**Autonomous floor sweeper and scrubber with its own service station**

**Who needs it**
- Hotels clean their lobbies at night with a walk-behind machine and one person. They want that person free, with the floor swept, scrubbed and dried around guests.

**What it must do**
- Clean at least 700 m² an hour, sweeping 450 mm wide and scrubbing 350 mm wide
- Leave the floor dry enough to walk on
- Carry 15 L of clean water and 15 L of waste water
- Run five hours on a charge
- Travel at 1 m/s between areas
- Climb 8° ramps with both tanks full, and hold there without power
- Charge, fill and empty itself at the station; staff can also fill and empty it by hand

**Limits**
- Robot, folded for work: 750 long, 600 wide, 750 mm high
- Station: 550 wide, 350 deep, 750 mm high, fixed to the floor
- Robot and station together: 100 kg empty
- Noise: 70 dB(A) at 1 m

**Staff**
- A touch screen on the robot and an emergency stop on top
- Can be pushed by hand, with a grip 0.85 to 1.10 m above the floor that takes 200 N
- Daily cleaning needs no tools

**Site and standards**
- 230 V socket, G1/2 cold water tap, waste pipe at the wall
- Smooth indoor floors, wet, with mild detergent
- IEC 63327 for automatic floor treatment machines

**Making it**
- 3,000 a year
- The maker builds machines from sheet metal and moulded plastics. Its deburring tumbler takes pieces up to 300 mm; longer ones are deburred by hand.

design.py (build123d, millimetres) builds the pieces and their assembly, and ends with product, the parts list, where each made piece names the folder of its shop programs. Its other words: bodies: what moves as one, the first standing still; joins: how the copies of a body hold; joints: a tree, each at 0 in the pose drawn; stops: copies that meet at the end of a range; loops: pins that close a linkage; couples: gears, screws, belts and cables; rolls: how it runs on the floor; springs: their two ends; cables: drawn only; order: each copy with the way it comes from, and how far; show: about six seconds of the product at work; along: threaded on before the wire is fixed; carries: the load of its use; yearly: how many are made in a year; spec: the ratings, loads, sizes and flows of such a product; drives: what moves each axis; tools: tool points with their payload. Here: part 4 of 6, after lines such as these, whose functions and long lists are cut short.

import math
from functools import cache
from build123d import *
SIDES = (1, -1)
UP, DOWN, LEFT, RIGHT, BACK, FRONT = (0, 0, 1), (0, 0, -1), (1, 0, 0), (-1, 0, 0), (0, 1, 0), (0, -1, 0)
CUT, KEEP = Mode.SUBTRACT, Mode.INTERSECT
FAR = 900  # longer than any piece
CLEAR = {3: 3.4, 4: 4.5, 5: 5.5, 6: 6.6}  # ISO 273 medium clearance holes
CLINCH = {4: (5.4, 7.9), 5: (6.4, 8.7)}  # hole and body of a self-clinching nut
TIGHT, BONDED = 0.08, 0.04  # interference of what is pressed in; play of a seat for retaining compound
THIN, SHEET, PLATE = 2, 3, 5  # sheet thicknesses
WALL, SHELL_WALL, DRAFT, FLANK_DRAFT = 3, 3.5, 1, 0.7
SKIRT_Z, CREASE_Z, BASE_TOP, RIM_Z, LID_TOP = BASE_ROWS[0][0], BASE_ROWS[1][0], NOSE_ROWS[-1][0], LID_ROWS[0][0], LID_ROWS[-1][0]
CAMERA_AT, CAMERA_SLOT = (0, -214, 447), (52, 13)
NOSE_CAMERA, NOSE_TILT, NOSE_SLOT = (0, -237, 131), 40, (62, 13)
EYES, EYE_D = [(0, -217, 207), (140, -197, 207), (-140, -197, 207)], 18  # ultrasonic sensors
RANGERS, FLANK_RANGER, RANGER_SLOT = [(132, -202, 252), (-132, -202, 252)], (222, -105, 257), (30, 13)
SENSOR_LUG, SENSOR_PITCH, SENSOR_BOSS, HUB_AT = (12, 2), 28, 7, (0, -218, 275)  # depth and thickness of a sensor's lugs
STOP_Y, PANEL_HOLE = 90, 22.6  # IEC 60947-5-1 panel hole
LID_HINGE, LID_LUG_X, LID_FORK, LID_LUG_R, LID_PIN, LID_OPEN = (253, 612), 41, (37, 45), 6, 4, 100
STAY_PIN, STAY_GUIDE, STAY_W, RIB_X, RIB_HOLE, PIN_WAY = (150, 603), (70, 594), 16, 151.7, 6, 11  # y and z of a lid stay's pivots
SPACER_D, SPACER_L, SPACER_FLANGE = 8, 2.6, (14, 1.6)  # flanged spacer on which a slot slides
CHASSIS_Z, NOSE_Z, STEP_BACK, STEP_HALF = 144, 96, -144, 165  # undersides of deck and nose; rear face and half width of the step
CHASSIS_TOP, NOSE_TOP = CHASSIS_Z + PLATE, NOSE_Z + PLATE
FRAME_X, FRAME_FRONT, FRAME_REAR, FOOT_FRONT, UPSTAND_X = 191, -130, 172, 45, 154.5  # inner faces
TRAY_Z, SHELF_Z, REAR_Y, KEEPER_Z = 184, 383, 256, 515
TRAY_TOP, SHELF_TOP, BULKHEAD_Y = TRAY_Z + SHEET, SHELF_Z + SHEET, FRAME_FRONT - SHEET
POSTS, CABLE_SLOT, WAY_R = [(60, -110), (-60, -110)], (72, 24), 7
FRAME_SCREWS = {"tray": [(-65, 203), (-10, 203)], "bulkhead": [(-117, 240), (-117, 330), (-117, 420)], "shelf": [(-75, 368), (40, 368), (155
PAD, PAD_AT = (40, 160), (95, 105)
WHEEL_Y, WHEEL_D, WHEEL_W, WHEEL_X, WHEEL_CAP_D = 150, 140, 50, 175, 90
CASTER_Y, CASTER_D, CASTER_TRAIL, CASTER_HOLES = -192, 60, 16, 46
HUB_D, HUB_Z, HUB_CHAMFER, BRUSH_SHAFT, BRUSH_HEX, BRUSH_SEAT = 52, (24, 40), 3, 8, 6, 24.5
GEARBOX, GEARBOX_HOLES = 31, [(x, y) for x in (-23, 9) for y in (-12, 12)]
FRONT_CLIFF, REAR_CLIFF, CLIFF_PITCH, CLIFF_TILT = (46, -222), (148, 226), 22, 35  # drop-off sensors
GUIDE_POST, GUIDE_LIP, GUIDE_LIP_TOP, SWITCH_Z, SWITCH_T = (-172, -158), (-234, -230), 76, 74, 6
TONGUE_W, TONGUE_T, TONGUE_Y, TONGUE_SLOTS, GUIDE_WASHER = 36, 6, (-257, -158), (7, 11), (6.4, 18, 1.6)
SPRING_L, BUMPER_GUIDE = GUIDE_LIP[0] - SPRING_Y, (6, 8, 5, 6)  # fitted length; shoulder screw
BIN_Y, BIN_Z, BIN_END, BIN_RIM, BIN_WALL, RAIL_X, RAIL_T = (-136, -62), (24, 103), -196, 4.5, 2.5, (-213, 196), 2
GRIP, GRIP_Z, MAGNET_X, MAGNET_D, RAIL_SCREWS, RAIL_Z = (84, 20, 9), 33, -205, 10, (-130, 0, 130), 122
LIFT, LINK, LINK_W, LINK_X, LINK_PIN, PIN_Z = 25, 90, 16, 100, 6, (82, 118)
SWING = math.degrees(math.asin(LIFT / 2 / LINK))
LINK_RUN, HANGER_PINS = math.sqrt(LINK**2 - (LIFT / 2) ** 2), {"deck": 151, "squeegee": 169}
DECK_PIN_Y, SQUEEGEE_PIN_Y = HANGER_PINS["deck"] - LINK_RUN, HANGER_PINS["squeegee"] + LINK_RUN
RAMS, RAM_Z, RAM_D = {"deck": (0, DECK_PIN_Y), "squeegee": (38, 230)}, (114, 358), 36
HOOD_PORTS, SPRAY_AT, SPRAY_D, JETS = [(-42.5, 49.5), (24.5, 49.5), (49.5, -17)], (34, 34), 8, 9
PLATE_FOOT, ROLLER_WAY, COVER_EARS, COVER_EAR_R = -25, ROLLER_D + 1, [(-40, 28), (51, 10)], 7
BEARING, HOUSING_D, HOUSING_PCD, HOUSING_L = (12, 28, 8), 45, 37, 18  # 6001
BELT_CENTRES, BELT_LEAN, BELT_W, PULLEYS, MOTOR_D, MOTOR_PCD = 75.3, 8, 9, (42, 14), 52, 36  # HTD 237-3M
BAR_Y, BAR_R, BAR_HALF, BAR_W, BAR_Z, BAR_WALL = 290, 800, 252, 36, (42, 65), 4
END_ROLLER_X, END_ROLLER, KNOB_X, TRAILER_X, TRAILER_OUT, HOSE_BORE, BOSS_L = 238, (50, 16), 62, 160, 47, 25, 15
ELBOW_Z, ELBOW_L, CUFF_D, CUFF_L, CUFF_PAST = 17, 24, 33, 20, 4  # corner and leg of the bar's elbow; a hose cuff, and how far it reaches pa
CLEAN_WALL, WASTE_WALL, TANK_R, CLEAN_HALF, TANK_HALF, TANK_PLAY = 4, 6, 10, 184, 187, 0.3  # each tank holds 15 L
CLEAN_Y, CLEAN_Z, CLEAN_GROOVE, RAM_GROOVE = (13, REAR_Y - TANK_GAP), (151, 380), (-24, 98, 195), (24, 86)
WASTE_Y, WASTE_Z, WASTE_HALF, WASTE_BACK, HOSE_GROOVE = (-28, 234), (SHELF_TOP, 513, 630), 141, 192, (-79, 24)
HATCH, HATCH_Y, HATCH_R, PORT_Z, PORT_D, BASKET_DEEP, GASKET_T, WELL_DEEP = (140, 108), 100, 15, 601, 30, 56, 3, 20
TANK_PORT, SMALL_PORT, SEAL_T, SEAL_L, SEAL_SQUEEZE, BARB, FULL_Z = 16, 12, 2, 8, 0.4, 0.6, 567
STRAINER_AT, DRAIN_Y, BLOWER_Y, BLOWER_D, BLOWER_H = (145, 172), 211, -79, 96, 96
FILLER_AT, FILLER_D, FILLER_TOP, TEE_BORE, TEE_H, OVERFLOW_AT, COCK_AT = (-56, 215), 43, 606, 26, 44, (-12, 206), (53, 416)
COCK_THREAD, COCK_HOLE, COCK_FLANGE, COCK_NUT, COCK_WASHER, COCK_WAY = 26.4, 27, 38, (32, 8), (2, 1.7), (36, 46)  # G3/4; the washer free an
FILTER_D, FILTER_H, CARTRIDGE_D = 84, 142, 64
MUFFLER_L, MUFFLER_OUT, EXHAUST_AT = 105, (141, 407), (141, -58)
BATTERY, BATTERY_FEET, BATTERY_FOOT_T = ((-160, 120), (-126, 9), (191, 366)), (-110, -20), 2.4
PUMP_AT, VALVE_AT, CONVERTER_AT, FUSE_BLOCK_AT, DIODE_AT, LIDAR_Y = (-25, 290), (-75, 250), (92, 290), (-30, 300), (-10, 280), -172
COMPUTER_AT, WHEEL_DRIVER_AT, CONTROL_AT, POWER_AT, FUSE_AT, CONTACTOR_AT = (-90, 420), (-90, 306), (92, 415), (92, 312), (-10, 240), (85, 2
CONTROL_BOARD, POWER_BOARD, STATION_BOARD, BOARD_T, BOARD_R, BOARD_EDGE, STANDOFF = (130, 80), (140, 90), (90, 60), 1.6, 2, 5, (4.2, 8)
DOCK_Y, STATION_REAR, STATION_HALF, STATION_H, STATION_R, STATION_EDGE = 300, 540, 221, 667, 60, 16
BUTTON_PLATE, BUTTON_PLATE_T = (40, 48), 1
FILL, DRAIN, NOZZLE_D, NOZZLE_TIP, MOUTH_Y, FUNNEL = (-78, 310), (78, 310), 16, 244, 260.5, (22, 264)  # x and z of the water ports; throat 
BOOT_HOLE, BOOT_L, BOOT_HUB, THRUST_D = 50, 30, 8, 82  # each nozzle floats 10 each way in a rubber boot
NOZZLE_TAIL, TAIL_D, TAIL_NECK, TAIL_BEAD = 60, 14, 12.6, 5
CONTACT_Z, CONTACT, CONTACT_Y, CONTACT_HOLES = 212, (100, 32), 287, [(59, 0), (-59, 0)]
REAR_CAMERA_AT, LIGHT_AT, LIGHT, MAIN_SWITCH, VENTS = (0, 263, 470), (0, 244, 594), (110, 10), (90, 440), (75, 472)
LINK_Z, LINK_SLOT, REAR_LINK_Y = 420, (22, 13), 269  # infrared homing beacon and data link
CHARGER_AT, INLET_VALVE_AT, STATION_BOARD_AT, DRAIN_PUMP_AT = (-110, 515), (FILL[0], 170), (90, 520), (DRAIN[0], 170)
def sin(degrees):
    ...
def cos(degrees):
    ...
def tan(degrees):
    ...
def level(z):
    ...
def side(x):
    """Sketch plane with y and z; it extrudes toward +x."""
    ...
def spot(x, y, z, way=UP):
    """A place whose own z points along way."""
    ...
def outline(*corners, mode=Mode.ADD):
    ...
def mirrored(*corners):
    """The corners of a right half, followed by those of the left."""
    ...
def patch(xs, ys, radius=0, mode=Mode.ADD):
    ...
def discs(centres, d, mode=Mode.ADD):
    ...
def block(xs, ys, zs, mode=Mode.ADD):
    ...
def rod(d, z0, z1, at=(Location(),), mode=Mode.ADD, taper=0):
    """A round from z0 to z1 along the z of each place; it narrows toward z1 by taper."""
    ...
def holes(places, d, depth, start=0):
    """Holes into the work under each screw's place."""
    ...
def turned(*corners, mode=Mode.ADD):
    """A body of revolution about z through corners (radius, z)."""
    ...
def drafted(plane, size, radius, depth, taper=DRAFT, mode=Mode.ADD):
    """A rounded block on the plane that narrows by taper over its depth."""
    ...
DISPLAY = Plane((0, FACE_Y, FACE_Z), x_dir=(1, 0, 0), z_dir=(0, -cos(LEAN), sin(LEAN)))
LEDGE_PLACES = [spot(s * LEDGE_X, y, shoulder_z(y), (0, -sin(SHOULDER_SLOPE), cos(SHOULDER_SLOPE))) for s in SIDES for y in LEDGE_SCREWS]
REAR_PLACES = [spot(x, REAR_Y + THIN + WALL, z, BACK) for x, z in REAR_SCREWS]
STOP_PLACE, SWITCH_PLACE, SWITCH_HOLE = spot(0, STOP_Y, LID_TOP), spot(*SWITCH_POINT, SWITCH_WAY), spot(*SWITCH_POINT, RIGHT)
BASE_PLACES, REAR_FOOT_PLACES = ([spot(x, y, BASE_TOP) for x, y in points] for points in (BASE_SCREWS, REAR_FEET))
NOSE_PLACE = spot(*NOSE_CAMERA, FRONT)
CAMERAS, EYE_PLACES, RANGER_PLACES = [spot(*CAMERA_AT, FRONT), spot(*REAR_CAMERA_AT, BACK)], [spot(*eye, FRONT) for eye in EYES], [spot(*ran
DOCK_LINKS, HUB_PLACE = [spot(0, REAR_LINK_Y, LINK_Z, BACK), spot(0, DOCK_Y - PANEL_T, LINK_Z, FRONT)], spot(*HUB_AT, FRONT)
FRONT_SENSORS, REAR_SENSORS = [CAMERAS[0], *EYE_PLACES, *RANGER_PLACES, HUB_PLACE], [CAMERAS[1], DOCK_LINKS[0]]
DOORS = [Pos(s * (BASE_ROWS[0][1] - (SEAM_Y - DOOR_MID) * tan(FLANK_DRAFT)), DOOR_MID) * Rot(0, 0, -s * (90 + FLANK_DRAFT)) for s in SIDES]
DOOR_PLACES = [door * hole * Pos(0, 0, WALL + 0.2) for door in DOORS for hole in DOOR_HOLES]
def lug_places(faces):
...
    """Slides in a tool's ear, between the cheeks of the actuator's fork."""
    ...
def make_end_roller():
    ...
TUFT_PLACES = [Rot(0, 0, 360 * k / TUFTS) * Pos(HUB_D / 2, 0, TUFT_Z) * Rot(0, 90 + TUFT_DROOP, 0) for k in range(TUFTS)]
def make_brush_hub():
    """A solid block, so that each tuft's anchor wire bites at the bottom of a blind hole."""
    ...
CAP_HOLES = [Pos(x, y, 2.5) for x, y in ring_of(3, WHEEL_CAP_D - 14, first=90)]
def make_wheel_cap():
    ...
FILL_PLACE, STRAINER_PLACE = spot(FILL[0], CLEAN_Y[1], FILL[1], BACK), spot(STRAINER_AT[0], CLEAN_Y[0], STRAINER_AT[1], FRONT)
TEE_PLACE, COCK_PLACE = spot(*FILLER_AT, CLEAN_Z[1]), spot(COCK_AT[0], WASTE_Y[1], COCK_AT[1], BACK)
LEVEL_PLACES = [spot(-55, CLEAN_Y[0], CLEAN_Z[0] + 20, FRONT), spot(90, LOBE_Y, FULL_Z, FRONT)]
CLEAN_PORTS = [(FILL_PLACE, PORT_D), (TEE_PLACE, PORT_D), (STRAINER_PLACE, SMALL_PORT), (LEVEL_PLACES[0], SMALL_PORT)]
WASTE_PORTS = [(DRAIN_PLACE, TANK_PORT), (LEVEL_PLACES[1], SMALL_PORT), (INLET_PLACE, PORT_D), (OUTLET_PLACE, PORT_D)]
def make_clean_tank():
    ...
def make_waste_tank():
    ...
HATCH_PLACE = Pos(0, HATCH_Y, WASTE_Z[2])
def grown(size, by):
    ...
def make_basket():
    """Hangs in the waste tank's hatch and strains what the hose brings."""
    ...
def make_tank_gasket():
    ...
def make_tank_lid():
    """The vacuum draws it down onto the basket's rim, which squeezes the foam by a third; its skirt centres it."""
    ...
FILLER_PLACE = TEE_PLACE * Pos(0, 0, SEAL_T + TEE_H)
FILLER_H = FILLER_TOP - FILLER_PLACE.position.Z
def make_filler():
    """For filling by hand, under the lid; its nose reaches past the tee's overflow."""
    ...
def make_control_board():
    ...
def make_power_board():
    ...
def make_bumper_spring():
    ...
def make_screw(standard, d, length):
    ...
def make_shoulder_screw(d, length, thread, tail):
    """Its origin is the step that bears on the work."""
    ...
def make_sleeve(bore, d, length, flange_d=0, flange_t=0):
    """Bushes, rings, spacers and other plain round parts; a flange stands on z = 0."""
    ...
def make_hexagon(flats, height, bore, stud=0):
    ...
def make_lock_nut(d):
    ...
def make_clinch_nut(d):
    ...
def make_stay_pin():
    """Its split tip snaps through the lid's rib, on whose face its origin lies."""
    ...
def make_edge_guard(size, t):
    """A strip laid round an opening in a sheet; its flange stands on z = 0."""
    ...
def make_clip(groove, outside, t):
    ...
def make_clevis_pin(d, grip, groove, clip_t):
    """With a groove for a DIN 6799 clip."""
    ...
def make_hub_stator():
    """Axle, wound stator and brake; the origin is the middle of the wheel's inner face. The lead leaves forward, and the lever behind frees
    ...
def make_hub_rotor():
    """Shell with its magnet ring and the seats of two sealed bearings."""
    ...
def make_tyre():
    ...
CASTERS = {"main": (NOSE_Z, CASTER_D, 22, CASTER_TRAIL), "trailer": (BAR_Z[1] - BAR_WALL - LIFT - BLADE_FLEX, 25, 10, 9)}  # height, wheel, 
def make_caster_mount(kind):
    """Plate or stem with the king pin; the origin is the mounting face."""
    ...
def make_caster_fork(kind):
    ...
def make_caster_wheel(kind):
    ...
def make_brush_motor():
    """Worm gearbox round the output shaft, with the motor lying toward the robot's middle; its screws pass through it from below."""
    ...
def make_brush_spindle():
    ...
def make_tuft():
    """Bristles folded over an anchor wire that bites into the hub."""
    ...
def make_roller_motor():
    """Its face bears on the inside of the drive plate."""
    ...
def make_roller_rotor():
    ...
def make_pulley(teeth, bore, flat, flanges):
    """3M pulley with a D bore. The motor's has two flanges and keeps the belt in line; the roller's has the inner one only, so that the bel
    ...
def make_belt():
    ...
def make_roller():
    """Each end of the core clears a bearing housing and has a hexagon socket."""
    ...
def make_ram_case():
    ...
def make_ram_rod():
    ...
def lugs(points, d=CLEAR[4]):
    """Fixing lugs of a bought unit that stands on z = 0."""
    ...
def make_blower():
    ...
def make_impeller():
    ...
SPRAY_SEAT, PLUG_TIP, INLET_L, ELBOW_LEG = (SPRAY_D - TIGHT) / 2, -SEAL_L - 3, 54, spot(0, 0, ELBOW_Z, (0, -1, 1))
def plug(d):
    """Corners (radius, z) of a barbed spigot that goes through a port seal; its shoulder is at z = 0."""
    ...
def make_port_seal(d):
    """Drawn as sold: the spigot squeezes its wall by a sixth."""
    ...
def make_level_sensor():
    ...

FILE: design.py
@cache
def make_air_filter():
    """A can, open at the top, that stands in the blower's inlet; its side pipe passes through the waste tank's wall into the float valve."""
    r, pipe, inlet = FILTER_D / 2, PORT_D / 2, [spot(0, 0, PORT_Z - SHELF_TOP - BLOWER_H, BACK)]
    reach = WASTE_Y[0] + WASTE_WALL - BLOWER_Y + 9
    with BuildPart() as part:
        turned((pipe - WALL, -10), (pipe, -10), (pipe, 0), (r, 0, 4), (r, FILTER_H), (r - WALL, FILTER_H), (r - WALL, WALL), (pipe, WALL), (pipe, 12), (pipe - 1, 14), (pipe - WALL, 14))
        rod(PORT_D + TIGHT, r - WALL - 3, reach, inlet)
        rod(FILTER_D - 2 * WALL, 20, FILTER_H, mode=CUT)
        rod(HOSE_BORE, 0, reach, inlet, CUT)
    return part.part


@cache
def make_filter_cartridge():
    """Seals on the can's standpipe and, with its cap, in the can's mouth; it lifts out by its grip under the open lid."""
    r, plug_r, pleats, bore, under = FILTER_D / 2, FILTER_D / 2 - WALL - 0.05, CARTRIDGE_D / 2, PORT_D / 2 + 0.05, FILTER_H - 6
    with BuildPart() as part:
        turned((bore + 1, WALL), (pleats, WALL), (pleats, under), (plug_r - 1, under), (plug_r, under + 1), (plug_r, FILTER_H), (r, FILTER_H), (r, FILTER_H + WALL, 1), (0, FILTER_H + WALL),
               (0, under), (bore, under), (bore, WALL + 1))
        drafted(level(FILTER_H + WALL), (50, 5), 2, 13)
    return part.part


MUFFLER_PLACE = spot(BLOWER_D / 2 + 8, BLOWER_Y, SHELF_TOP + 66, LEFT)


@cache
def make_muffler():
    """Its outlet points down and takes the exhaust hose."""
    outlet, length = spot(0, 0, MUFFLER_OUT[0] - MUFFLER_PLACE.position.X, FRONT), MUFFLER_PLACE.position.Z - MUFFLER_OUT[1]
    with BuildPart() as part:
        turned((15, 0), (24, 0, 3), (24, MUFFLER_L, 3), (0, MUFFLER_L), (0, MUFFLER_L - 6), (12, MUFFLER_L - 6), (12, 14), (15, 14))
        rod(HOSE_BORE, 15, length, [outlet])
        rod(HOSE_BORE - 3, 0, length, [outlet], CUT)
    return part.part


@cache
def make_elbow(d, bore, first, second, radius, angle=90):
    """A pipe that runs up z to the origin's corner and turns toward -y."""
    reach, way = radius * tan(angle / 2), Vector(0, -sin(angle), cos(angle))
    with BuildPart() as part:
        with BuildLine() as path:
            Line((0, 0, -first), (0, 0, -reach))
            TangentArc((0, 0, -reach), way * reach, tangent=UP)
            Line(way * reach, way * second)
        with BuildSketch(level(-first)):
            Circle(d / 2)
            Circle(bore / 2, mode=CUT)
        sweep(path=path.line)
    return part.part


@cache
def make_inlet_elbow():
    """Its lower end is a barbed spigot for the suction hose."""
    r, bore = HOSE_BORE / 2, HOSE_BORE / 2 - THIN
    with BuildPart() as part:
        add(make_elbow(PORT_D + TIGHT, HOSE_BORE, 26, WASTE_BACK + 24 - HATCH_Y - HATCH[1] / 2 - 2, 20))
        turned((r, -26), (PORT_D / 2, -26), (PORT_D / 2, -30), (r, -30), (r, -46), (r + BARB, -46), (r - 0.4, -INLET_L), (bore, -INLET_L), (bore, -30))
    return part.part


@cache
def make_squeegee_elbow():
    """Snaps into the bar's boss and ends in a barb for the suction hose; the origin is on the bar's top."""
    r, bore, catch = (HOSE_BORE + TIGHT) / 2, HOSE_BORE / 2 - THIN, -BAR_WALL - 0.1
    with BuildPart() as part:
        add(Pos(0, 0, ELBOW_Z) * make_elbow(2 * r, 2 * bore, ELBOW_Z, ELBOW_L - 8, 16, 45))
        rod(HOSE_BORE + 2 * BARB, ELBOW_L - 8, ELBOW_L, [ELBOW_LEG], taper=7)
        rod(2 * bore, ELBOW_L - 8, ELBOW_L, [ELBOW_LEG], CUT)
        turned((bore, 10), (r + 2, 10), (r + 2, 8), (r, 8), (r, catch), (r + 0.4, catch), (r - 0.6, catch - 2.5), (bore, catch - 2.5))
    return part.part


@cache
def make_float_valve():
    """The ball rises to a level seat under the air outlet; air enters over the rim of a splash cup, near the tank's roof. The origin is the mouth of its socket."""
    cage = [Pos(0, 29)]
    with BuildPart() as part:
        rod(52, 14, -60, cage)
        rod(49, 14, -57, cage, CUT)
        rod(PORT_D + 5, 0, 22, [spot(0, 0, 0, BACK)])
        rod(36, 19, -60, cage)
        rod(PORT_D, 0, 9, [spot(0, 0, 0, BACK)], CUT)
        rod(HOSE_BORE, 0, 29, [spot(0, 0, 0, BACK)], CUT)
        for d, top, low in ((32, 15, -13), (22, -13, -15), (32, -15, -57)):
            rod(d, top, low, cage, CUT)
        rod(5, -57, -60, [Pos(s * 11, 29) for s in SIDES], CUT)
        with Locations((0, 29, -43)):
            Sphere(14.5)
            with PolarLocations(17, 6), Locations((0, 0, 10)):
                Box(4, 8, 28, mode=CUT)
    return part.part


def port_mouth(place):
    """The socket for a nozzle, with its lead-in, under the place of its mouth."""
    rod(NOZZLE_D + 0.4, 0, NOZZLE_TIP - MOUTH_Y - 3, [place], CUT)
    rod(NOZZLE_D + 7, 0, -4, [place], CUT, 45)


@cache
def make_fill_coupling():
    """Its check valve lies inside the tank."""
    length = MOUTH_Y - CLEAN_Y[1] - SEAL_T
    with BuildPart() as part:
        turned((5, -30), (11, -30), (11, PLUG_TIP), *plug(PORT_D), (18, 0), (18, 3), (13, 3), (13, length), (5, length))
        port_mouth(Pos(0, 0, length))
    return part.part


OVERFLOW = Vector(OVERFLOW_AT) - Vector(FILLER_AT)


@cache
def make_overflow_tee():
    """Stands in the clean tank's roof and carries the filler; air and spare water leave by its branch."""
    branch, barb = [spot(0, 0, 20, OVERFLOW)], [Pos(OVERFLOW)]
    with BuildPart() as part:
        turned((0, PLUG_TIP), *plug(PORT_D), (17, 0), (17, TEE_H), (0, TEE_H))
        rod(15, 0, OVERFLOW.length, branch)
        rod(17, 10, 30, barb)
        rod(13, 10, -6, barb)
        rod(TEE_BORE, PLUG_TIP, TEE_H, mode=CUT)
        rod(10, 0, OVERFLOW.length, branch, CUT)
        rod(10.5, 27, -6, barb, CUT)
    return part.part


@cache
def make_filler_cap():
    r = FILLER_D / 2
    with BuildPart() as part:
        turned((0, -8), (r - THIN - 0.4, -8), (r - THIN + 0.2, 0), (r, 0), (r, 3, 1), (5, 3), (7, 13, 2), (0, 13))
    return part.part


COCK_TAIL = COCK_WASHER[1] + WASTE_WALL + COCK_NUT[1] + 3


@cache
def make_drain_cock():
    """Its threaded tail is clamped in the waste tank's wall by a back nut. It reaches through the rear cover, and a quarter turn of its wing empties the tank by hand."""
    tail, flange, bore, end = COCK_THREAD / 2, COCK_FLANGE / 2, 10, -COCK_TAIL
    with BuildPart() as part:
        turned((bore, end), (tail - 1, end), (tail, end + 1), (tail, 0), (flange, 0), (flange, 4), (14, 4), (14, 56), (bore, 56), (bore, 46), (0, 46), (0, 44), (bore, 44))
        rod(10, 12, 17, [spot(0, 0, 45, FRONT)])
        drafted(Plane(spot(0, -16, 45, FRONT)), (28, 6), 2, 10)
    return part.part


@cache
def make_nozzle_boot():
    """Its rim sits in the housing's wall, on whose face its origin lies, and the nozzle stretches its hub; its folds are left plain"""
    rim, hub, inner = (BOOT_HOLE + TIGHT) / 2, TAIL_NECK / 2 - SEAL_SQUEEZE, -SHELL_WALL
    with BuildPart() as part:
        turned((rim - 2, 1.5), (rim + 3, 1.5), (rim + 3, 0), (rim, 0), (rim, inner), (rim + 1, inner), (rim, inner - 3), (hub + 4, -BOOT_L), (hub, -BOOT_L), (hub, BOOT_HUB - BOOT_L),
               (hub + 3, BOOT_HUB - BOOT_L), (hub + 4, 3 - BOOT_L), (rim - 2, inner - 3))
    return part.part


DRAIN_PORT_Z, DRAIN_FLANGE = DRAIN[1] - WASTE_Z[0] + SEAL_T, 8


@cache
def make_drain_valve():
    """Angle valve: its inlet stands in the waste tank's floor, its outlet takes the station's nozzle, and its flange is screwed to the rear plate."""
    port, length, flange = spot(0, 0, DRAIN_PORT_Z, BACK), MOUTH_Y - DRAIN_Y, REAR_Y - DRAIN_Y
    with BuildPart() as part:
        turned(*((r, -z) for r, z in [(0, PLUG_TIP), *plug(TANK_PORT)]), (10, 0), (10, -50), (14, -52), (14, -130, 2), (0, -130))
        rod(26, 0, length, [port])
        with BuildSketch(port * Pos(0, 0, flange)):
            SlotCenterToCenter(2 * DRAIN_EARS[1] - 8, 28, rotation=90)
        extrude(amount=-DRAIN_FLANGE)
        holes([port * Pos(0, dz, flange) for dz in DRAIN_EARS], 4, DRAIN_FLANGE)
        rod(11, -PLUG_TIP, DRAIN_PORT_Z - 5, mode=CUT)
        rod(10, 0, length, [port], CUT)
        port_mouth(port * Pos(0, 0, length))
    return part.part


@cache
def make_strainer():
    barb = spot(0, 0, CLEAN_Y[0] - SEAL_T - PUMP_AT[0], (0, 1, 0))
    with BuildPart() as part:
        turned((3, PLUG_TIP), *plug(SMALL_PORT), (10.5, 0), (10.5, 52, 2), (0, 52), (0, 48), (8, 48), (8, 4), (3, 4))
        rod(6, 9, 30, [barb])
        rod(4, 5, 30, [barb], CUT)
    return part.part


@cache
def make_pump():
    """Diaphragm pump that hangs head down on the side frame."""
    with BuildPart() as part:
        lugs(PUMP_HOLES)
        rod(30, -22, 58, [spot(0, 0, 17, (0, 1, 0))])
        rod(6, 22, 36, [spot(0, 0, z, (0, -1, 0)) for z in (9, 25)])
    return part.part


@cache
def make_valve(size, hole_pitch):
    """Solenoid valve with a barb above and below."""
    with BuildPart() as part:
        lugs([(s * hole_pitch / 2, 0) for s in SIDES])
        block((-size / 2, size / 2), (-size / 2, size / 2), (LUG, size + 8))
        rod(6, -size / 2 - 12, size / 2 + 12, [spot(0, 0, 19, BACK)])
        rod(4, -size, size, [spot(0, 0, 19, BACK)], CUT)
    return part.part


@cache
def make_spray_elbow():
    with BuildPart() as part:
        turned((SPRAY_SEAT, 0), (6.5, 0), (6.5, 16, 1), (0, 16), (0, 13), (2.5, 13), (2.5, 8), (SPRAY_SEAT, 8))
        rod(6, 5, 20, [spot(0, 0, 11.5, BACK)])
        rod(3, 0, 20, [spot(0, 0, 11.5, BACK)], CUT)
    return part.part


@cache
def make_spray_cap():
    with BuildPart() as part:
        turned((SPRAY_SEAT, 0), (6, 0), (6, 11, 2), (0, 11), (0, 8), (SPRAY_SEAT, 8))
    return part.part


@cache
def make_knob():
    with BuildPart() as part:
        turned((0, -14), (3, -14), (3, 0), (8, 0), (8, 12), (19, 14), (19, 24, 3), (0, 25))
        rod(14, 10, 26, [Pos(x, y) for x, y in ring_of(5, 46)], CUT)
    return part.part


# ---------------------------------------------------------------- Bought electrics

@cache
def make_case(size, points, fins=0, rows=1):
    """A unit's case on its lugs, with a row of sockets along one long side or both."""
    with BuildPart() as part:
        lugs(points)
        with BuildSketch(level(LUG)):
            RectangleRounded(*size[:2], 3)
        extrude(amount=size[2] - LUG)
        if fins:
            with Locations((0, 0, size[2])), GridLocations(size[0] / (fins + 1), 0, fins, 1):
                Box(size[0] / (fins + 1) / 2, size[1], 12, mode=CUT)
        with Locations(*((0, -s * size[1] / 2, size[2] / 2 - 2) for s in SIDES[:rows])), GridLocations(22, 0, max(size[0] // 26, 1), 1):
            Box(15, 8, 8)
    return part.part


@cache
def make_battery():
    """Its rear feet are forks that slide under two pegs, so that it comes out to the front."""
    xs, ys, zs = BATTERY
    with BuildPart() as part:
        with BuildSketch(level(zs[0])):
            patch(xs, ys, 8)
        extrude(amount=zs[1] - zs[0])
        for x, y, z in (place.position for place in BATTERY_PLACES + BATTERY_PEGS):
            block((x - 9, x + 9), (y - 12, y + 6), (z, z + BATTERY_FOOT_T))
            block((x - math.copysign(8, x), x - math.copysign(24, x)), (y - 12, y + 6), (z, z + 12))
        holes(raised(BATTERY_PLACES, BATTERY_FOOT_T), CLEAR[5], BATTERY_FOOT_T)
        with BuildSketch(*BATTERY_PEGS):
            SlotCenterPoint((0, 5), (0, 0), SPACER_D + 0.3)
        extrude(amount=BATTERY_FOOT_T, mode=CUT)
        block((xs[1], xs[1] + 14), (-116, -88), (320, 350))  # plug
    return part.part


@cache
def make_lidar():
    with BuildPart() as part:
        lugs([(-34, 0), (34, 0)])
        block((-28, 28), (-28, 28), (0, 14))
        turned((0, 0), (22, 0), (22, BASE_TOP + 5 - TRAY_TOP, 3), (0, BASE_TOP + 5 - TRAY_TOP))
    return part.part


@cache
def make_sensor(window, deep=18):
    """A sensor whose nose fills its window in the skin; the origin is the middle of its face."""
    with BuildPart() as part:
        with BuildSketch():
            if window[0] == window[1]:
                Circle(window[0] / 2 - 0.1)
            else:
                SlotOverall(*grown(window, -0.1))
        extrude(amount=-deep)
    return part.part


def sensor_lugs():
    with BuildSketch(level(-SENSOR_LUG[0]), mode=Mode.PRIVATE) as sketch:
        SlotCenterToCenter(SENSOR_PITCH, SENSOR_BOSS, rotation=90)
        discs([(0, s * SENSOR_PITCH / 2) for s in SIDES], CLEAR[3], CUT)
    extrude(sketch.sketch, -SENSOR_LUG[1])


@cache
def make_lugged_sensor(window, deep=sum(SENSOR_LUG)):
    with BuildPart() as part:
        add(make_sensor(window, deep))
        sensor_lugs()
    return part.part


@cache
def make_sensor_hub():
    """Gathers the front shell's sensors, so that the shell comes off with one plug."""
    with BuildPart() as part:
        block((-36, 36), (-10, 10), (-6, -20))
        sensor_lugs()
    return part.part


@cache
def make_depth_camera():
    """Its window slopes with the nose; at each end a lip lies on the shell and a latch snaps behind it."""
    window, end = Plane((0, 0, 0), LEFT, (0, sin(NOSE_TILT), cos(NOSE_TILT))), NOSE_SLOT[0] / 2
    with BuildPart() as part:
        with BuildSketch(Plane.XZ):
            outline(*mirrored((end + 1.2, 5), (end + 1.2, -2.5), (end + 0.5, -2.5), (end + 0.5, -7), (end - 0.6, -10)))
        extrude(amount=1.5, both=True)
        with BuildSketch(window.offset(-0.3)):
            Rectangle(FAR, FAR)
        extrude(amount=-WALL - 0.6, mode=CUT)
        add(Pos(0, 0, 10) * make_sensor(NOSE_SLOT, 34))
        split(bisect_by=window.offset(0.6), keep=Keep.BOTTOM)
    return part.part


@cache
def make_button(head_d, high, deep):
    """Panel switch or socket for a 22 mm hole, with its ring nut's thread."""
    with BuildPart() as part:
        turned((0, high), (head_d / 2, high, 2), (head_d / 2, high * 0.45 + 1), (9, high * 0.45 + 1), (9, 2), (14, 2), (14, 0), (11, 0), (11, -deep), (0, -deep))
    return part.part


@cache
def make_button_plate():
    with BuildPart() as part:
        with BuildSketch():
            RectangleRounded(*BUTTON_PLATE, 4)
            Circle(PANEL_HOLE / 2, mode=CUT)
        extrude(amount=BUTTON_PLATE_T)
    return part.part


@cache
def make_contact_block(length):
    """Two plated pads in an insulating block; it stands on its lugs."""
    with BuildPart() as part:
        lugs(CONTACT_HOLES)
        with BuildSketch():
            RectangleRounded(*grown(CONTACT, -0.5), 5)
        extrude(amount=length - 1)
        with BuildSketch(level(length - 1)), GridLocations(CONTACT[0] / 2, 0, 2, 1):
            RectangleRounded(30, 20, 3)
        extrude(amount=1)
    return part.part


@cache
def make_bump_switch():
    """Looks down; the bumper's tongue comes under its window after 3 mm of travel."""
    with BuildPart() as part:
        block((-12, 12), (-6.5, 6.5), (0, SWITCH_T))
        rod(CLEAR[3], 0, SWITCH_T, mode=CUT)
    return part.part


@cache
def make_cliff_sensor():
    """Its window slopes, so that it sees the floor ahead of the caster or outside a wheel."""
    with BuildPart() as part:
        block((-CLIFF_PITCH / 2 - 4, CLIFF_PITCH / 2 + 4), (-6, 6), (0, LUG))
        with BuildSketch(side(0)):
            outline((-6, 0), (6, 0), (6, 7), (-6, 7 + 12 * tan(CLIFF_TILT), 1))
        extrude(amount=6, both=True)
        rod(CLEAR[3], 0, LUG, [Pos(s * CLIFF_PITCH / 2, 0) for s in SIDES], CUT)
    return part.part


@cache
def make_pane(size, radius, t):
    with BuildPart() as part:
        with BuildSketch():
            if radius:
                RectangleRounded(*size, radius)
            else:
                SlotOverall(*size)
        extrude(amount=-t)
    return part.part


def hose_barb(root):
    """An upright barb for a 12 mm hose with its clip."""
    place = [spot(0, 0, 24, BACK)]
    rod(TAIL_NECK, root, 47, place)
    rod(TAIL_D, 47, 52, place, taper=10)
    rod(9, 0, 52, place, CUT)


@cache
def make_inlet_valve():
    """Its G1/2 tail passes through the station's back."""
    with BuildPart() as part:
        lugs(INLET_VALVE_HOLES)
        turned((5, -16), (10.5, -16), (10.5, 0), (16, 0), (16, 40), (0, 40), (0, 30), (5, 30))
        rod(28, 14, 52, [spot(0, 0, 22, FRONT)])
        hose_barb(12)
        rod(10, -1, LUG + 1, mode=CUT)
    return part.part


@cache
def make_drain_pump():
    with BuildPart() as part:
        lugs(DRAIN_PUMP_HOLES)
        turned((7, -16), (10, -16), (10, 0), (32, 0), (32, 40), (24, 44), (24, 100, 4), (0, 100), (0, 34), (7, 34))
        hose_barb(28)
        rod(14, -1, LUG + 1, mode=CUT)
    return part.part


# ---------------------------------------------------------------- Places of the copies

def within(frame, places):
    return [frame * place for place in places]


FACE = DISPLAY.location
WHEELS = [spot(s * WHEEL_X, WHEEL_Y, WHEEL_D / 2, (s, 0, 0)) for s in SIDES]
GEARBOXES = [gearbox_place(s) for s in SIDES]
CASTER = Pos(0, CASTER_Y, NOSE_Z)
DECK_ENDS, BELT, MOTOR = within(DECK, ENDS), DECK * BELT_PLANE, DECK * MOTOR_PLACE
BEARINGS = [end * Pos(0, 0, -k * BEARING[2]) for end in DECK_ENDS for k in (2, 1)]
SPRAY_ENDS = within(DECK, [on_plate(s, [SPRAY_AT])[0] for s in SIDES])
LINKS = [(lift, s, z) for lift in HANGER_PINS for s in SIDES for z in PIN_Z]
TOOL_PINS = {"deck": DECK_PIN_Y, "squeegee": SQUEEGEE_PIN_Y}
LINK_ENDS = [spot(s * LINK_X, y, height, (s, 0, 0)) for lift, s, z in LINKS for y, height in ((HANGER_PINS[lift], z - LIFT / 2), (TOOL_PINS[lift], z))]
LINK_PLACES = [spot(s * (LINK_X + 1), (HANGER_PINS[lift] + TOOL_PINS[lift]) / 2, z - LIFT / 4, (s, 0, 0)) * Rot(0, 0, s * SWING * (-1 if lift == "deck" else 1)) for lift, s, z in LINKS]
RAM_PINS = [spot(x - 10.2, y, z, RIGHT) for x, y in RAMS.values() for z in RAM_Z[::-1]]
BLOWER, FILTER = Pos(0, BLOWER_Y, SHELF_TOP), Pos(0, BLOWER_Y, SHELF_TOP + BLOWER_H)
CUFFS = [HOSE_PLACE * ELBOW_LEG * Pos(0, 0, ELBOW_L + CUFF_PAST - CUFF_L), spot(0, WASTE_BACK + 24, PORT_Z - INLET_L - CUFF_PAST + CUFF_L, DOWN)]
BOARDS = raised(on_wall(FRAME_FRONT, (0, 0), CONTROL_AT, POWER_AT) + on_wall(STATION_WALL + THIN, (0, 0), STATION_BOARD_AT), STANDOFF[1])
STAYS = [Location(Plane((s * (UPSTAND_X - SPACER_L / 2) - THIN / 2, *STAY_PIN), (0, STAY_SHUT.X, STAY_SHUT.Y), LEFT)) for s in SIDES]
LID_PINS = [spot(s * (LID_FORK[1] + 2.1), *LID_HINGE, (s, 0, 0)) for s in SIDES]
RAM_GRIP, LID_GRIP, SPACER_H, FLIP = 20.4, LID_FORK[1] - LID_FORK[0] + 4.3, SPACER_L + SPACER_FLANGE[1], Rot(180, 0, 0)
PORTS = CLEAN_PORTS + WASTE_PORTS
WAYS = [(spot(0, POSTS[0][1], CHASSIS_Z, DOWN), CABLE_SLOT, PLATE),
        (spot(*(sum(ends) / 2 for ends in TRAY_WAY), TRAY_TOP), tuple(b - a for a, b in TRAY_WAY), SHEET),
        (on_wall(BULKHEAD_Y, [sum(ends) / 2 for ends in BULKHEAD_WAY], (0, 0))[0], tuple(b - a for a, b in BULKHEAD_WAY), SHEET)]
DOCK_CONTACT = spot(0, DOCK_Y, CONTACT_Z, FRONT)
DOCK_CONTACT_PLACES = [DOCK_CONTACT * Pos(x, y) for x, y in CONTACT_HOLES]


def sunk(places, flange_t):
    """Places for flanged pieces that point into the work under each place."""
    return [place * Pos(0, 0, flange_t) * FLIP for place in places]


def port_seals(d):
    return at(sunk([place for place, size in PORTS if size == d], SEAL_T), make_port_seal(d))


def edge_guard(place, size, t):
    return sunk([place], 1)[0] * make_edge_guard(size, t)


def wheel_place(kind):
    height, d, _, trail = CASTERS[kind]
    return spot(0, trail, d / 2 - height, LEFT)


SCREWS = {  # machine screws have a locking patch on their thread
    "Foot screw": ("ISO7380", 5, 8, FOOT_PLACES),
    "Block screw": ("ISO4762", 5, 16, BLOCK_SCREWS),
    "Clamp screw": ("ISO4762", 6, 25, CLAMP_SCREWS),
    "Hanger screw": ("ISO7380", 5, 8, HANGER_PLACES),
    "Caster screw": ("ISO7380", 5, 8, CASTER_PLACES),
    "Gearbox screw": ("ISO4762", 4, 35, raised(GEARBOX_PLACES, GEARBOX)),
    "Guide screw": ("ISO10642", 5, 45, GUIDE_SCREWS),
    "Tongue screw": ("TAPPING", 4.8, 19, raised(TONGUE_PLACES, TONGUE_T)),
    "Duct screw": ("ISO7380", 4, 6, DUCT_PLACES),
    "Spring peg": ("ISO4762", 4, 6, PEG_PLACES),
    "Rail screw": ("ISO7380", 5, 8, RAIL_PLACES),
    "Switch screw": ("ISO7045", 3, 10, raised(SWITCH_PLACES, SWITCH_T)),
    "Cliff screw": ("ISO7045", 3, 8, raised(CLIFF_PLACES, LUG)),
    "Base screw": ("ISO7380", 4, 8, BASE_PLACES),
    "Tray screw": ("ISO7380", 5, 8, outside_frame(FRAME_SCREWS["tray"])),
    "Bulkhead screw": ("ISO7380", 5, 8, outside_frame(FRAME_SCREWS["bulkhead"])),
    "Shelf screw": ("ISO7380", 5, 8, outside_frame(FRAME_SCREWS["shelf"])),
    "Post screw": ("ISO7380", 5, 10, raised(POST_PLACES, TRAY_TOP - CHASSIS_TOP)),
    "Battery screw": ("ISO7380", 5, 8, raised(BATTERY_PLACES, BATTERY_FOOT_T)),
    "Peg screw": ("ISO7380", 5, 10, raised(BATTERY_PEGS, SPACER_H)),
    "Stay screw": ("ISO7380", 5, 10, raised(STAY_GUIDES, SPACER_H)),
    "Lidar screw": ("ISO7380", 4, 8, raised(LIDAR_PLACES, LUG)),
    "Blower screw": ("ISO7380", 4, 8, raised(BLOWER_PLACES, LUG)),
    "Supply unit screw": ("ISO7380", 4, 8, raised(SUPPLY_UNITS, LUG)),
    "Diode screw": ("ISO7380", 4, 8, raised(DIODE_PLACES, LUG)),
    "Front sensor screw": ("TAPPING", 2.9, 9.5, raised(lug_places(FRONT_SENSORS), SENSOR_LUG[1])),
    "Rear sensor screw": ("TAPPING", 2.9, 9.5, raised(lug_places(REAR_SENSORS), SENSOR_LUG[1])),
    "Flank sensor screw": ("ISO7045", 3, 8, raised(FLANK_STANDOFFS, STANDOFF[1] + SENSOR_LUG[1])),
    "Water unit screw": ("ISO7380", 4, 8, raised(WATER_UNITS, LUG)),
    "Bulkhead unit screw": ("ISO7380", 4, 8, raised(BULKHEAD_UNITS, LUG)),
    "Contact screw": ("ISO7380", 4, 8, raised(CONTACT_PLACES, LUG)),
    "Drain screw": ("ISO7380", 4, 8, DRAIN_SCREWS),
    "Rear plate screw": ("ISO7380", 3, 5, REAR_TOP_PLACES),
    "Rear foot screw": ("ISO7380", 4, 10, raised(REAR_FOOT_PLACES, THIN)),
    "Board screw": ("ISO7045", 3, 8, raised(STANDOFFS, STANDOFF[1] + BOARD_T)),
    "Shoulder screw": ("ISO7380", 4, 10, LEDGE_PLACES),
    "Cover screw": ("ISO7380", 4, 8, REAR_PLACES),
    "Door screw": ("THUMB", 4, 8, DOOR_PLACES),
    "Boss screw": ("ISO7380", 5, 12, BOSS_PLACES),
    "Head screw": ("TAPPING", 3.9, 19, within(FACE, HEAD_PLACES)),
    "Arm screw": ("TAPPING", 4.8, 19, ARM_PLACES),
    "Hood screw": ("ISO7380", 4, 12, within(DECK, on_plate(-1, HOOD_PORTS) + on_plate(1, HOOD_PORTS))),
    "Ramp screw": ("ISO7380", 4, 12, within(DECK, on_plate(-1, RAMP_SCREWS) + on_plate(1, RAMP_SCREWS))),
    "Idler screw": ("THUMB", 4, 6, within(DECK, on_plate(1, COVER_EARS, SHEET))),
    "Housing screw": ("ISO10642", 3, 10, [end * hole for end in DECK_ENDS for hole in HOUSING_HOLES]),
    "Motor screw": ("ISO7380", 4, 8, within(MOTOR, MOTOR_HOLES)),
    "Guard screw": ("ISO7045", 3, 5, within(DECK, GUARD_PLACES)),
    "Bracket screw": ("ISO7380", 4, 8, within(DECK, BRACKET_PLACES)),
    "Strap screw": ("ISO7380", 4, 10, STRAP_PLACES[1] + STRAP_PLACES[-1]),
    "Hub screw": ("THUMB", 4, 8, [place * spot(0, 0, HUB_Z[0], DOWN) for place in GEARBOXES]),
    "Cap screw": ("ISO7380", 3, 8, [wheel * Pos(0, 0, WHEEL_W) * hole for wheel in WHEELS for hole in CAP_HOLES]),
    "Station screw": ("ISO7380", 4, 8, STATION_PLACES),
    "Station bay screw": ("ISO7380", 4, 6, BAY_PLACES),
    "Station panel screw": ("ISO7380", 4, 8, SERVICE_PLACES),  # the mains side opens only with a key
    "Station link screw": ("TAPPING", 2.9, 9.5, raised(lug_places(DOCK_LINKS[1:]), SENSOR_LUG[1])),
    "Station unit screw": ("ISO7380", 4, 8, raised(STATION_UNITS, LUG)),

    "Station earth screw": ("ISO7380", 4, 5, [EARTH_PLACE]),
    "Station board screw": ("ISO7045", 3, 8, raised(STATION_STANDOFFS, STANDOFF[1] + BOARD_T)),
    "Station contact screw": ("ISO7380", 4, 12, raised(DOCK_CONTACT_PLACES, LUG)),
}
# Screws that end in a self-clinching nut: the sheet that has it, and how much the screw clamps. A frame is the one on the screw's side.
CLINCHED = {
    "Tray screw": ("Tray", 2 * SHEET), "Battery screw": ("Tray", BATTERY_FOOT_T + SHEET), "Peg screw": ("Tray", SPACER_H + SHEET), "Lidar screw": ("Tray", LUG + SHEET),
    "Bulkhead screw": ("Bulkhead", 2 * SHEET), "Bulkhead unit screw": ("Bulkhead", LUG + SHEET), "Shelf screw": ("Shelf", 2 * SHEET), "Blower screw": ("Shelf", LUG + SHEET),
    "Water unit screw": ("frame", LUG + SHEET), "Supply unit screw": ("frame", LUG + SHEET), "Stay screw": ("frame", SPACER_H + SHEET), "Shoulder screw": ("frame", SHELL_WALL + SHEET),
    "Diode screw": ("frame", LUG + SHEET), "Contact screw": ("Rear plate", LUG + THIN), "Cover screw": ("Rear plate", WALL + THIN),
    "Station screw": ("Station frame", SHELL_WALL + THIN), "Station unit screw": ("Station frame", LUG + THIN), "Station earth screw": ("Station frame", THIN),
    "Station bay screw": ("Station frame", 2 * THIN), "Station panel screw": ("Station frame", 2 * THIN),
}
CLINCH_NUTS = {d: [(sheet if sheet != "frame" else "Left frame" if place.position.X > 0 else "Right frame", sunk([place], -grip)[0])
                   for name, (sheet, grip) in CLINCHED.items() if SCREWS[name][1] == d for place in SCREWS[name][3]] for d in CLINCH}


def at(places, piece):
    return [place * piece for place in places]


def screws(name):
    *size, places = SCREWS[name]
    return at(places, make_screw(*size))


if __name__ == "__main__":
    assembly = Compound(children=[
        Location() * make_chassis(),  # Chassis-1
        *at([place for _, place in CLINCH_NUTS[4]], make_clinch_nut(4)),  # Clinch nut M4
        *at([place for _, place in CLINCH_NUTS[5]], make_clinch_nut(5)),  # Clinch nut M5
        edge_guard(*WAYS[0]),  # Chassis edge guard-1
        edge_guard(*WAYS[1]),  # Tray edge guard-1
        edge_guard(*WAYS[2]),  # Bulkhead edge guard-1
        Location() * make_link_hanger(),  # Link hanger-1
        *screws("Hanger screw"),  # Hanger screw
        *at(BLOCK_PLACES, make_axle_block()),  # Axle block
        *screws("Block screw"),  # Block screw
        *at(BLOCK_PLACES, make_axle_cap()),  # Axle cap
        *screws("Clamp screw"),  # Clamp screw
        *at(WHEELS, make_hub_stator()),  # Hub stator
        *at(WHEELS, make_hub_rotor()),  # Hub rotor
        *at(WHEELS, make_tyre()),  # Tyre
        *at(raised(WHEELS, WHEEL_W), make_wheel_cap()),  # Wheel cap
        *screws("Cap screw"),  # Cap screw
        CASTER * make_caster_mount("main"),  # Caster plate-1
        CASTER * make_caster_fork("main"),  # Caster fork-1
        CASTER * wheel_place("main") * make_caster_wheel("main"),  # Caster wheel-1
        *screws("Caster screw"),  # Caster screw
        *at(GEARBOXES, make_brush_motor()),  # Brush motor
        *at(GEARBOXES, make_brush_spindle()),  # Brush spindle
        *screws("Gearbox screw"),  # Gearbox screw
        *at(GEARBOXES, make_brush_hub()),  # Brush hub
        *at([place * tuft for place in GEARBOXES for tuft in TUFT_PLACES], make_tuft()),  # Tuft
        *screws("Hub screw"),  # Hub screw
        Location() * make_bumper(),  # Bumper-1
        Location() * make_bumper_strip(),  # Bumper strip-1
        *at(GUIDE_BLOCKS, make_bumper_tongue()),  # Bumper tongue
        *screws("Tongue screw"),  # Tongue screw
        *at(GUIDE_BLOCKS, make_guide_block()),  # Guide block
        *screws("Guide screw"),  # Guide screw
        *screws("Spring peg"),  # Spring peg
        *at(BUMPER_PEGS, make_bumper_spring()),  # Bumper spring
        *at(GUIDE_PLACES, make_shoulder_screw(*BUMPER_GUIDE)),  # Bumper guide
        *at(raised(GUIDE_PLACES, BUMPER_GUIDE[1] - GUIDE_WASHER[2]), make_sleeve(*GUIDE_WASHER)),  # Guide washer
        *at(SWITCH_PLACES, make_bump_switch()),  # Bump switch
        *screws("Switch screw"),  # Switch screw
        *at(CLIFFS, make_cliff_sensor()),  # Cliff sensor
        *screws("Cliff screw"),  # Cliff screw
        Location() * make_bin_rail(),  # Bin rail-1
        *screws("Rail screw"),  # Rail screw
        *at(sunk(STEP_WAYS + NOSE_WAYS + REAR_WAYS + FRAME_WAYS + BAY_WAY_PLACES, 1), make_sleeve(GROMMET_D - 1.6, GROMMET_D + TIGHT, 9, GROMMET_D + 3, 1)),  # Grommet
        Location() * make_bin(),  # Bin-1
        GRIP_PLACE * make_bin_grip(),  # Bin grip-1
        *at([Pos(MAGNET_X, BIN_MID, BIN_Z[1] + dz) for dz in (0.4, -3)], make_sleeve(0, MAGNET_D, 3)),  # Magnet
        DECK * make_deck_hood(),  # Deck hood-1
        DECK * make_drive_plate(),  # Drive plate-1
        DECK * make_idler_plate(),  # Idler plate-1
        DECK * make_idler_cover(),  # Idler cover-1
        *screws("Idler screw"),  # Idler screw
        *screws("Hood screw"),  # Hood screw
        DECK * make_deck_ramp(),  # Deck ramp-1
        *screws("Ramp screw"),  # Ramp screw
        DECK * LIP_PLACE * make_bin_lip(),  # Bin lip-1
        DECK * make_deck_bracket(),  # Deck bracket-1
        *screws("Bracket screw"),  # Bracket screw
        *at(DECK_ENDS, make_bearing_housing()),  # Bearing housing
        *screws("Housing screw"),  # Housing screw
        *at(BEARINGS, make_sleeve(17.2, *BEARING[1:])),  # Bearing outer ring
        *at(BEARINGS, make_sleeve(BEARING[0], 17.1, BEARING[2])),  # Bearing inner ring
        DECK_ENDS[0] * make_drive_shaft(),  # Drive shaft-1
        DECK_ENDS[1] * make_idler_shaft(),  # Idler shaft-1
        *at(DECK_ENDS, make_clip(CLIP_D, 18.5, CLIP_T)),  # Shaft clip
        DECK_ENDS[1] * Pos(0, 0, -PLATE_X) * make_roller(),  # Roller-1
        MOTOR * Pos(0, 0, -SHEET) * make_roller_motor(),  # Roller motor-1
        MOTOR * Pos(0, 0, -SHEET) * make_roller_rotor(),  # Roller rotor-1
        *screws("Motor screw"),  # Motor screw
        DECK_ENDS[0] * Pos(0, 0, PULLEY_Z) * make_pulley(PULLEYS[0], BEARING[0] + BONDED, PULLEY_FLAT, 1),  # Roller pulley-1
        MOTOR * Pos(0, 0, PULLEY_Z - SHEET) * make_pulley(PULLEYS[1], 8 + BONDED, 3, 2),  # Motor pulley-1
        BELT * Pos(0, 0, PULLEY_Z - SHEET + (PULLEY_W - BELT_W) / 2) * make_belt(),  # Belt-1
        BELT * make_belt_guard(),  # Belt guard-1
        *screws("Guard screw"),  # Guard screw
        DECK * Pos(0, *SPRAY_AT) * make_spray_bar(),  # Spray bar-1
        SPRAY_ENDS[0] * make_spray_elbow(),  # Spray elbow-1
        SPRAY_ENDS[1] * make_spray_cap(),  # Spray cap-1
        *at(LINK_PLACES, make_lift_link()),  # Lift link
        *at(LINK_ENDS, make_sleeve(LINK_PIN + 0.04, LINK_PIN + 2, SHEET + 1, 12, 1)),  # Link bush
        *at(LINK_ENDS, make_shoulder_screw(LINK_PIN, SHEET + 1.2, 5, 10)),  # Link pivot
        *at(sunk(LINK_ENDS, -SHEET), make_lock_nut(5)),  # Pivot nut
        *at([Pos(x, y) for x, y in RAMS.values()], make_ram_case()),  # Actuator
        *at([Pos(x, y) for x, y in RAMS.values()], make_ram_rod()),  # Actuator rod
        *at(RAM_PINS, make_clevis_pin(LINK_PIN, RAM_GRIP, 5, 0.7)),  # Clevis pin
        *at(raised(RAM_PINS, -RAM_GRIP - 0.7), make_clip(5, 11, 0.7)),  # Pin clip
        Location() * make_squeegee_carrier(),  # Squeegee carrier-1
        *at([spot(x - SHEET / 2, y, RAM_Z[0], LEFT) for x, y in RAMS.values()], make_float_block()),  # Float block
        Location() * make_squeegee_bar(),  # Squeegee bar-1
        *at(END_SEALS, make_end_seal()),  # End seal
        Location() * make_rear_blade(),  # Rear blade-1
        Location() * make_front_blade(),  # Front blade-1
        Location() * make_rear_strap(),  # Rear strap-1
        Location() * make_front_strap(),  # Front strap-1
        *screws("Strap screw"),  # Strap screw
        *at(raised(KNOB_PLACES, SHEET), make_knob()),  # Knob
        *at(raised(ROLLER_PLACES, 0.1), make_end_roller()),  # End roller
        *at(ROLLER_PLACES, make_shoulder_screw(8, END_ROLLER[1] + 0.4, 6, 11)),  # Roller pivot
        *at(TRAILER_PLACES, make_caster_mount("trailer")),  # Trailer stem
        *at(raised(TRAILER_PLACES, BAR_WALL), make_lock_nut(6)),  # Trailer nut
        *at(TRAILER_PLACES, make_caster_fork("trailer")),  # Trailer fork
        *at([place * wheel_place("trailer") for place in TRAILER_PLACES], make_caster_wheel("trailer")),  # Trailer wheel
        HOSE_PLACE * make_squeegee_elbow(),  # Squeegee elbow-1
        Location() * make_base_shell(),  # Base shell-1
        *screws("Base screw"),  # Base screw
        *at(DOORS, make_side_door()),  # Side door
        *screws("Door screw"),  # Door screw
        NOSE_PLACE * make_depth_camera(),  # Depth camera-1
        Location() * make_left_frame(),  # Left frame-1
        Location() * make_right_frame(),  # Right frame-1
        *screws("Foot screw"),  # Foot screw
        *at(POST_PLACES, make_hexagon(8, TRAY_Z - CHASSIS_TOP, 5, 5)),  # Post
        Location() * make_tray(),  # Tray-1
        *screws("Tray screw"),  # Tray screw
        *screws("Post screw"),  # Post screw
        Pos(0, LIDAR_Y, TRAY_TOP) * make_lidar(),  # Lidar-1
        *screws("Lidar screw"),  # Lidar screw
        Location() * make_battery(),  # Battery-1
        *screws("Battery screw"),  # Battery screw
        *at(sunk(BATTERY_PEGS + STAY_GUIDES, SPACER_H), make_sleeve(5.2, SPACER_D, SPACER_H, *SPACER_FLANGE)),  # Spacer
        *screws("Peg screw"),  # Peg screw
        *at([Pos(s * PAD_AT[0], PAD_AT[1], CHASSIS_TOP) for s in SIDES], make_tank_pad()),  # Tank pad
        *at(BUFFERS, make_tank_buffer()),  # Tank buffer
        Location() * make_clean_tank(),  # Clean tank-1
        *port_seals(SMALL_PORT),  # Small seal
        *port_seals(TANK_PORT),  # Water seal
        *port_seals(PORT_D),  # Large seal
        STRAINER_PLACE * Pos(0, 0, SEAL_T) * make_strainer(),  # Strainer-1
        FILL_PLACE * Pos(0, 0, SEAL_T) * make_fill_coupling(),  # Fill coupling-1
        TEE_PLACE * Pos(0, 0, SEAL_T) * make_overflow_tee(),  # Overflow tee-1
        FILLER_PLACE * make_filler(),  # Filler-1
        FILLER_PLACE * Pos(0, 0, FILLER_H) * make_filler_cap(),  # Filler cap-1
        COCK_PLACE * Pos(0, 0, COCK_WASHER[1]) * make_drain_cock(),  # Drain cock-1
        COCK_PLACE * make_sleeve(COCK_THREAD, COCK_FLANGE, COCK_WASHER[0]),  # Cock washer-1
        COCK_PLACE * Pos(0, 0, -WASTE_WALL - COCK_NUT[1]) * make_hexagon(*COCK_NUT, COCK_THREAD),  # Cock nut-1
        LEVEL_PLACES[0] * Pos(0, 0, SEAL_T) * make_level_sensor(),  # Level gauge-1
        LEVEL_PLACES[1] * Pos(0, 0, SEAL_T) * make_level_sensor(),  # Level switch-1
        inside_frame(PUMP_AT, (0, 0))[0] * Rot(0, 0, 180) * make_pump(),  # Pump-1
        inside_frame(VALVE_AT, (0, 0))[0] * make_valve(26, VALVE_PITCH),  # Water valve-1
        *screws("Water unit screw"),  # Water unit screw
        Location() * make_bulkhead(),  # Bulkhead-1
        *screws("Bulkhead screw"),  # Bulkhead screw
        on_wall(BULKHEAD_Y, COMPUTER_AT, (0, 0))[0] * make_case((138, 92, 38), tuple(CASE_HOLES), 12),  # Computer-1
        on_wall(BULKHEAD_Y, WHEEL_DRIVER_AT, (0, 0))[0] * make_case((138, 92, 31), tuple(CASE_HOLES)),  # Wheel driver-1
        on_wall(BULKHEAD_Y, FUSE_AT, (0, 0))[0] * make_case((54, 24, 24), tuple(PAIR_HOLES)),  # Fuse-1
        on_wall(BULKHEAD_Y, CONTACTOR_AT, (0, 0))[0] * make_case((54, 32, 40), tuple(PAIR_HOLES)),  # Contactor-1
        *screws("Bulkhead unit screw"),  # Bulkhead unit screw
        *at(STANDOFFS + STATION_STANDOFFS + FLANK_STANDOFFS, make_sleeve(3, *STANDOFF)),  # Standoff
        BOARDS[0] * make_control_board(),  # Control board-1
        BOARDS[1] * make_power_board(),  # Power board-1
        *screws("Board screw"),  # Board screw
        Location() * make_shelf(),  # Shelf-1
        *screws("Shelf screw"),  # Shelf screw
        BLOWER * make_blower(),  # Blower-1
        BLOWER * make_impeller(),  # Impeller-1
        MUFFLER_PLACE * make_muffler(),  # Muffler-1
        Pos(*EXHAUST_AT, CHASSIS_Z - THIN) * make_sleeve(HOSE_BORE - 3, HOSE_BORE + TIGHT, 30, 32, THIN),  # Exhaust spigot-1
        Location() * make_exhaust_duct(),  # Exhaust duct-1
        *screws("Duct screw"),  # Duct screw
        FILTER * make_air_filter(),  # Air filter-1
        FILTER * make_filter_cartridge(),  # Filter cartridge-1
        *screws("Blower screw"),  # Blower screw
        outside_frame([CONVERTER_AT], [-1])[0] * make_case((96, 64, 26), CONVERTER_HOLES, 7),  # Converter-1
        outside_frame([FUSE_BLOCK_AT], [-1])[0] * make_case((80, 36, 22), FUSE_BLOCK_HOLES, rows=2),  # Fuse block-1
        *screws("Supply unit screw"),  # Supply unit screw
        outside_frame([DIODE_AT], [1])[0] * make_case((54, 32, 20), tuple(PAIR_HOLES), rows=2),  # Charge diode-1
        *screws("Diode screw"),  # Diode screw
        Location() * make_waste_tank(),  # Waste tank-1
        Pos(0, WASTE_Y[0] + WASTE_WALL, PORT_Z) * make_float_valve(),  # Float valve-1
        Pos(0, WASTE_BACK + 24, PORT_Z) * make_inlet_elbow(),  # Inlet elbow-1
        *at(CUFFS, make_sleeve(HOSE_BORE - 2 * SEAL_SQUEEZE, CUFF_D, CUFF_L)),  # Hose cuff
        Pos(DRAIN[0], DRAIN_Y, WASTE_Z[0] - SEAL_T) * make_drain_valve(),  # Drain valve-1
        *screws("Drain screw"),  # Drain screw
        HATCH_PLACE * make_basket(),  # Basket-1
        HATCH_PLACE * make_tank_gasket(),  # Tank gasket-1
        HATCH_PLACE * make_tank_lid(),  # Tank lid-1
        Location() * make_rear_plate(),  # Rear plate-1
        *screws("Rear plate screw"),  # Rear plate screw
        *screws("Rear foot screw"),  # Rear foot screw
        spot(0, REAR_Y + THIN, CONTACT_Z, BACK) * make_contact_block(CONTACT_Y - REAR_Y - THIN),  # Charge contact-1
        *screws("Contact screw"),  # Contact screw
        Location() * make_front_shell(),  # Front shell-1
        *screws("Shoulder screw"),  # Shoulder screw
        *at(CAMERAS, make_lugged_sensor(CAMERA_SLOT, 18)),  # Camera
        *at(EYE_PLACES, make_lugged_sensor((EYE_D, EYE_D))),  # Ultrasonic sensor
        *at(RANGER_PLACES + FLANK_SENSORS, make_lugged_sensor(RANGER_SLOT)),  # Range sensor
        HUB_PLACE * make_sensor_hub(),  # Sensor hub-1
        *at(DOCK_LINKS, make_lugged_sensor(LINK_SLOT)),  # Dock link
        *screws("Front sensor screw"),  # Front sensor screw
        *screws("Flank sensor screw"),  # Flank sensor screw
        *screws("Rear sensor screw"),  # Rear sensor screw
        Location() * make_rear_cover(),  # Rear cover-1
        *screws("Cover screw"),  # Cover screw
        spot(*LIGHT_AT, BACK) * make_sensor(LIGHT, 6),  # Light bar-1
        SWITCH_PLACE * make_button(22, 6, 20),  # Main switch-1
        Location() * make_top_lid(),  # Top lid-1
        *at(LID_PINS, make_clevis_pin(LID_PIN, LID_GRIP, 3.2, 0.6)),  # Lid pin
        *at(raised(LID_PINS, -LID_GRIP - 0.6), make_clip(3.2, 7, 0.6)),  # Lid clip
        *at(STAYS, make_lid_stay()),  # Lid stay
        *screws("Stay screw"),  # Stay screw
        *at([spot(s * RIB_X, *STAY_PIN, (s, 0, 0)) for s in SIDES], make_stay_pin()),  # Stay pin
        STOP_PLACE * make_button(32, 15, 32),  # Stop button-1
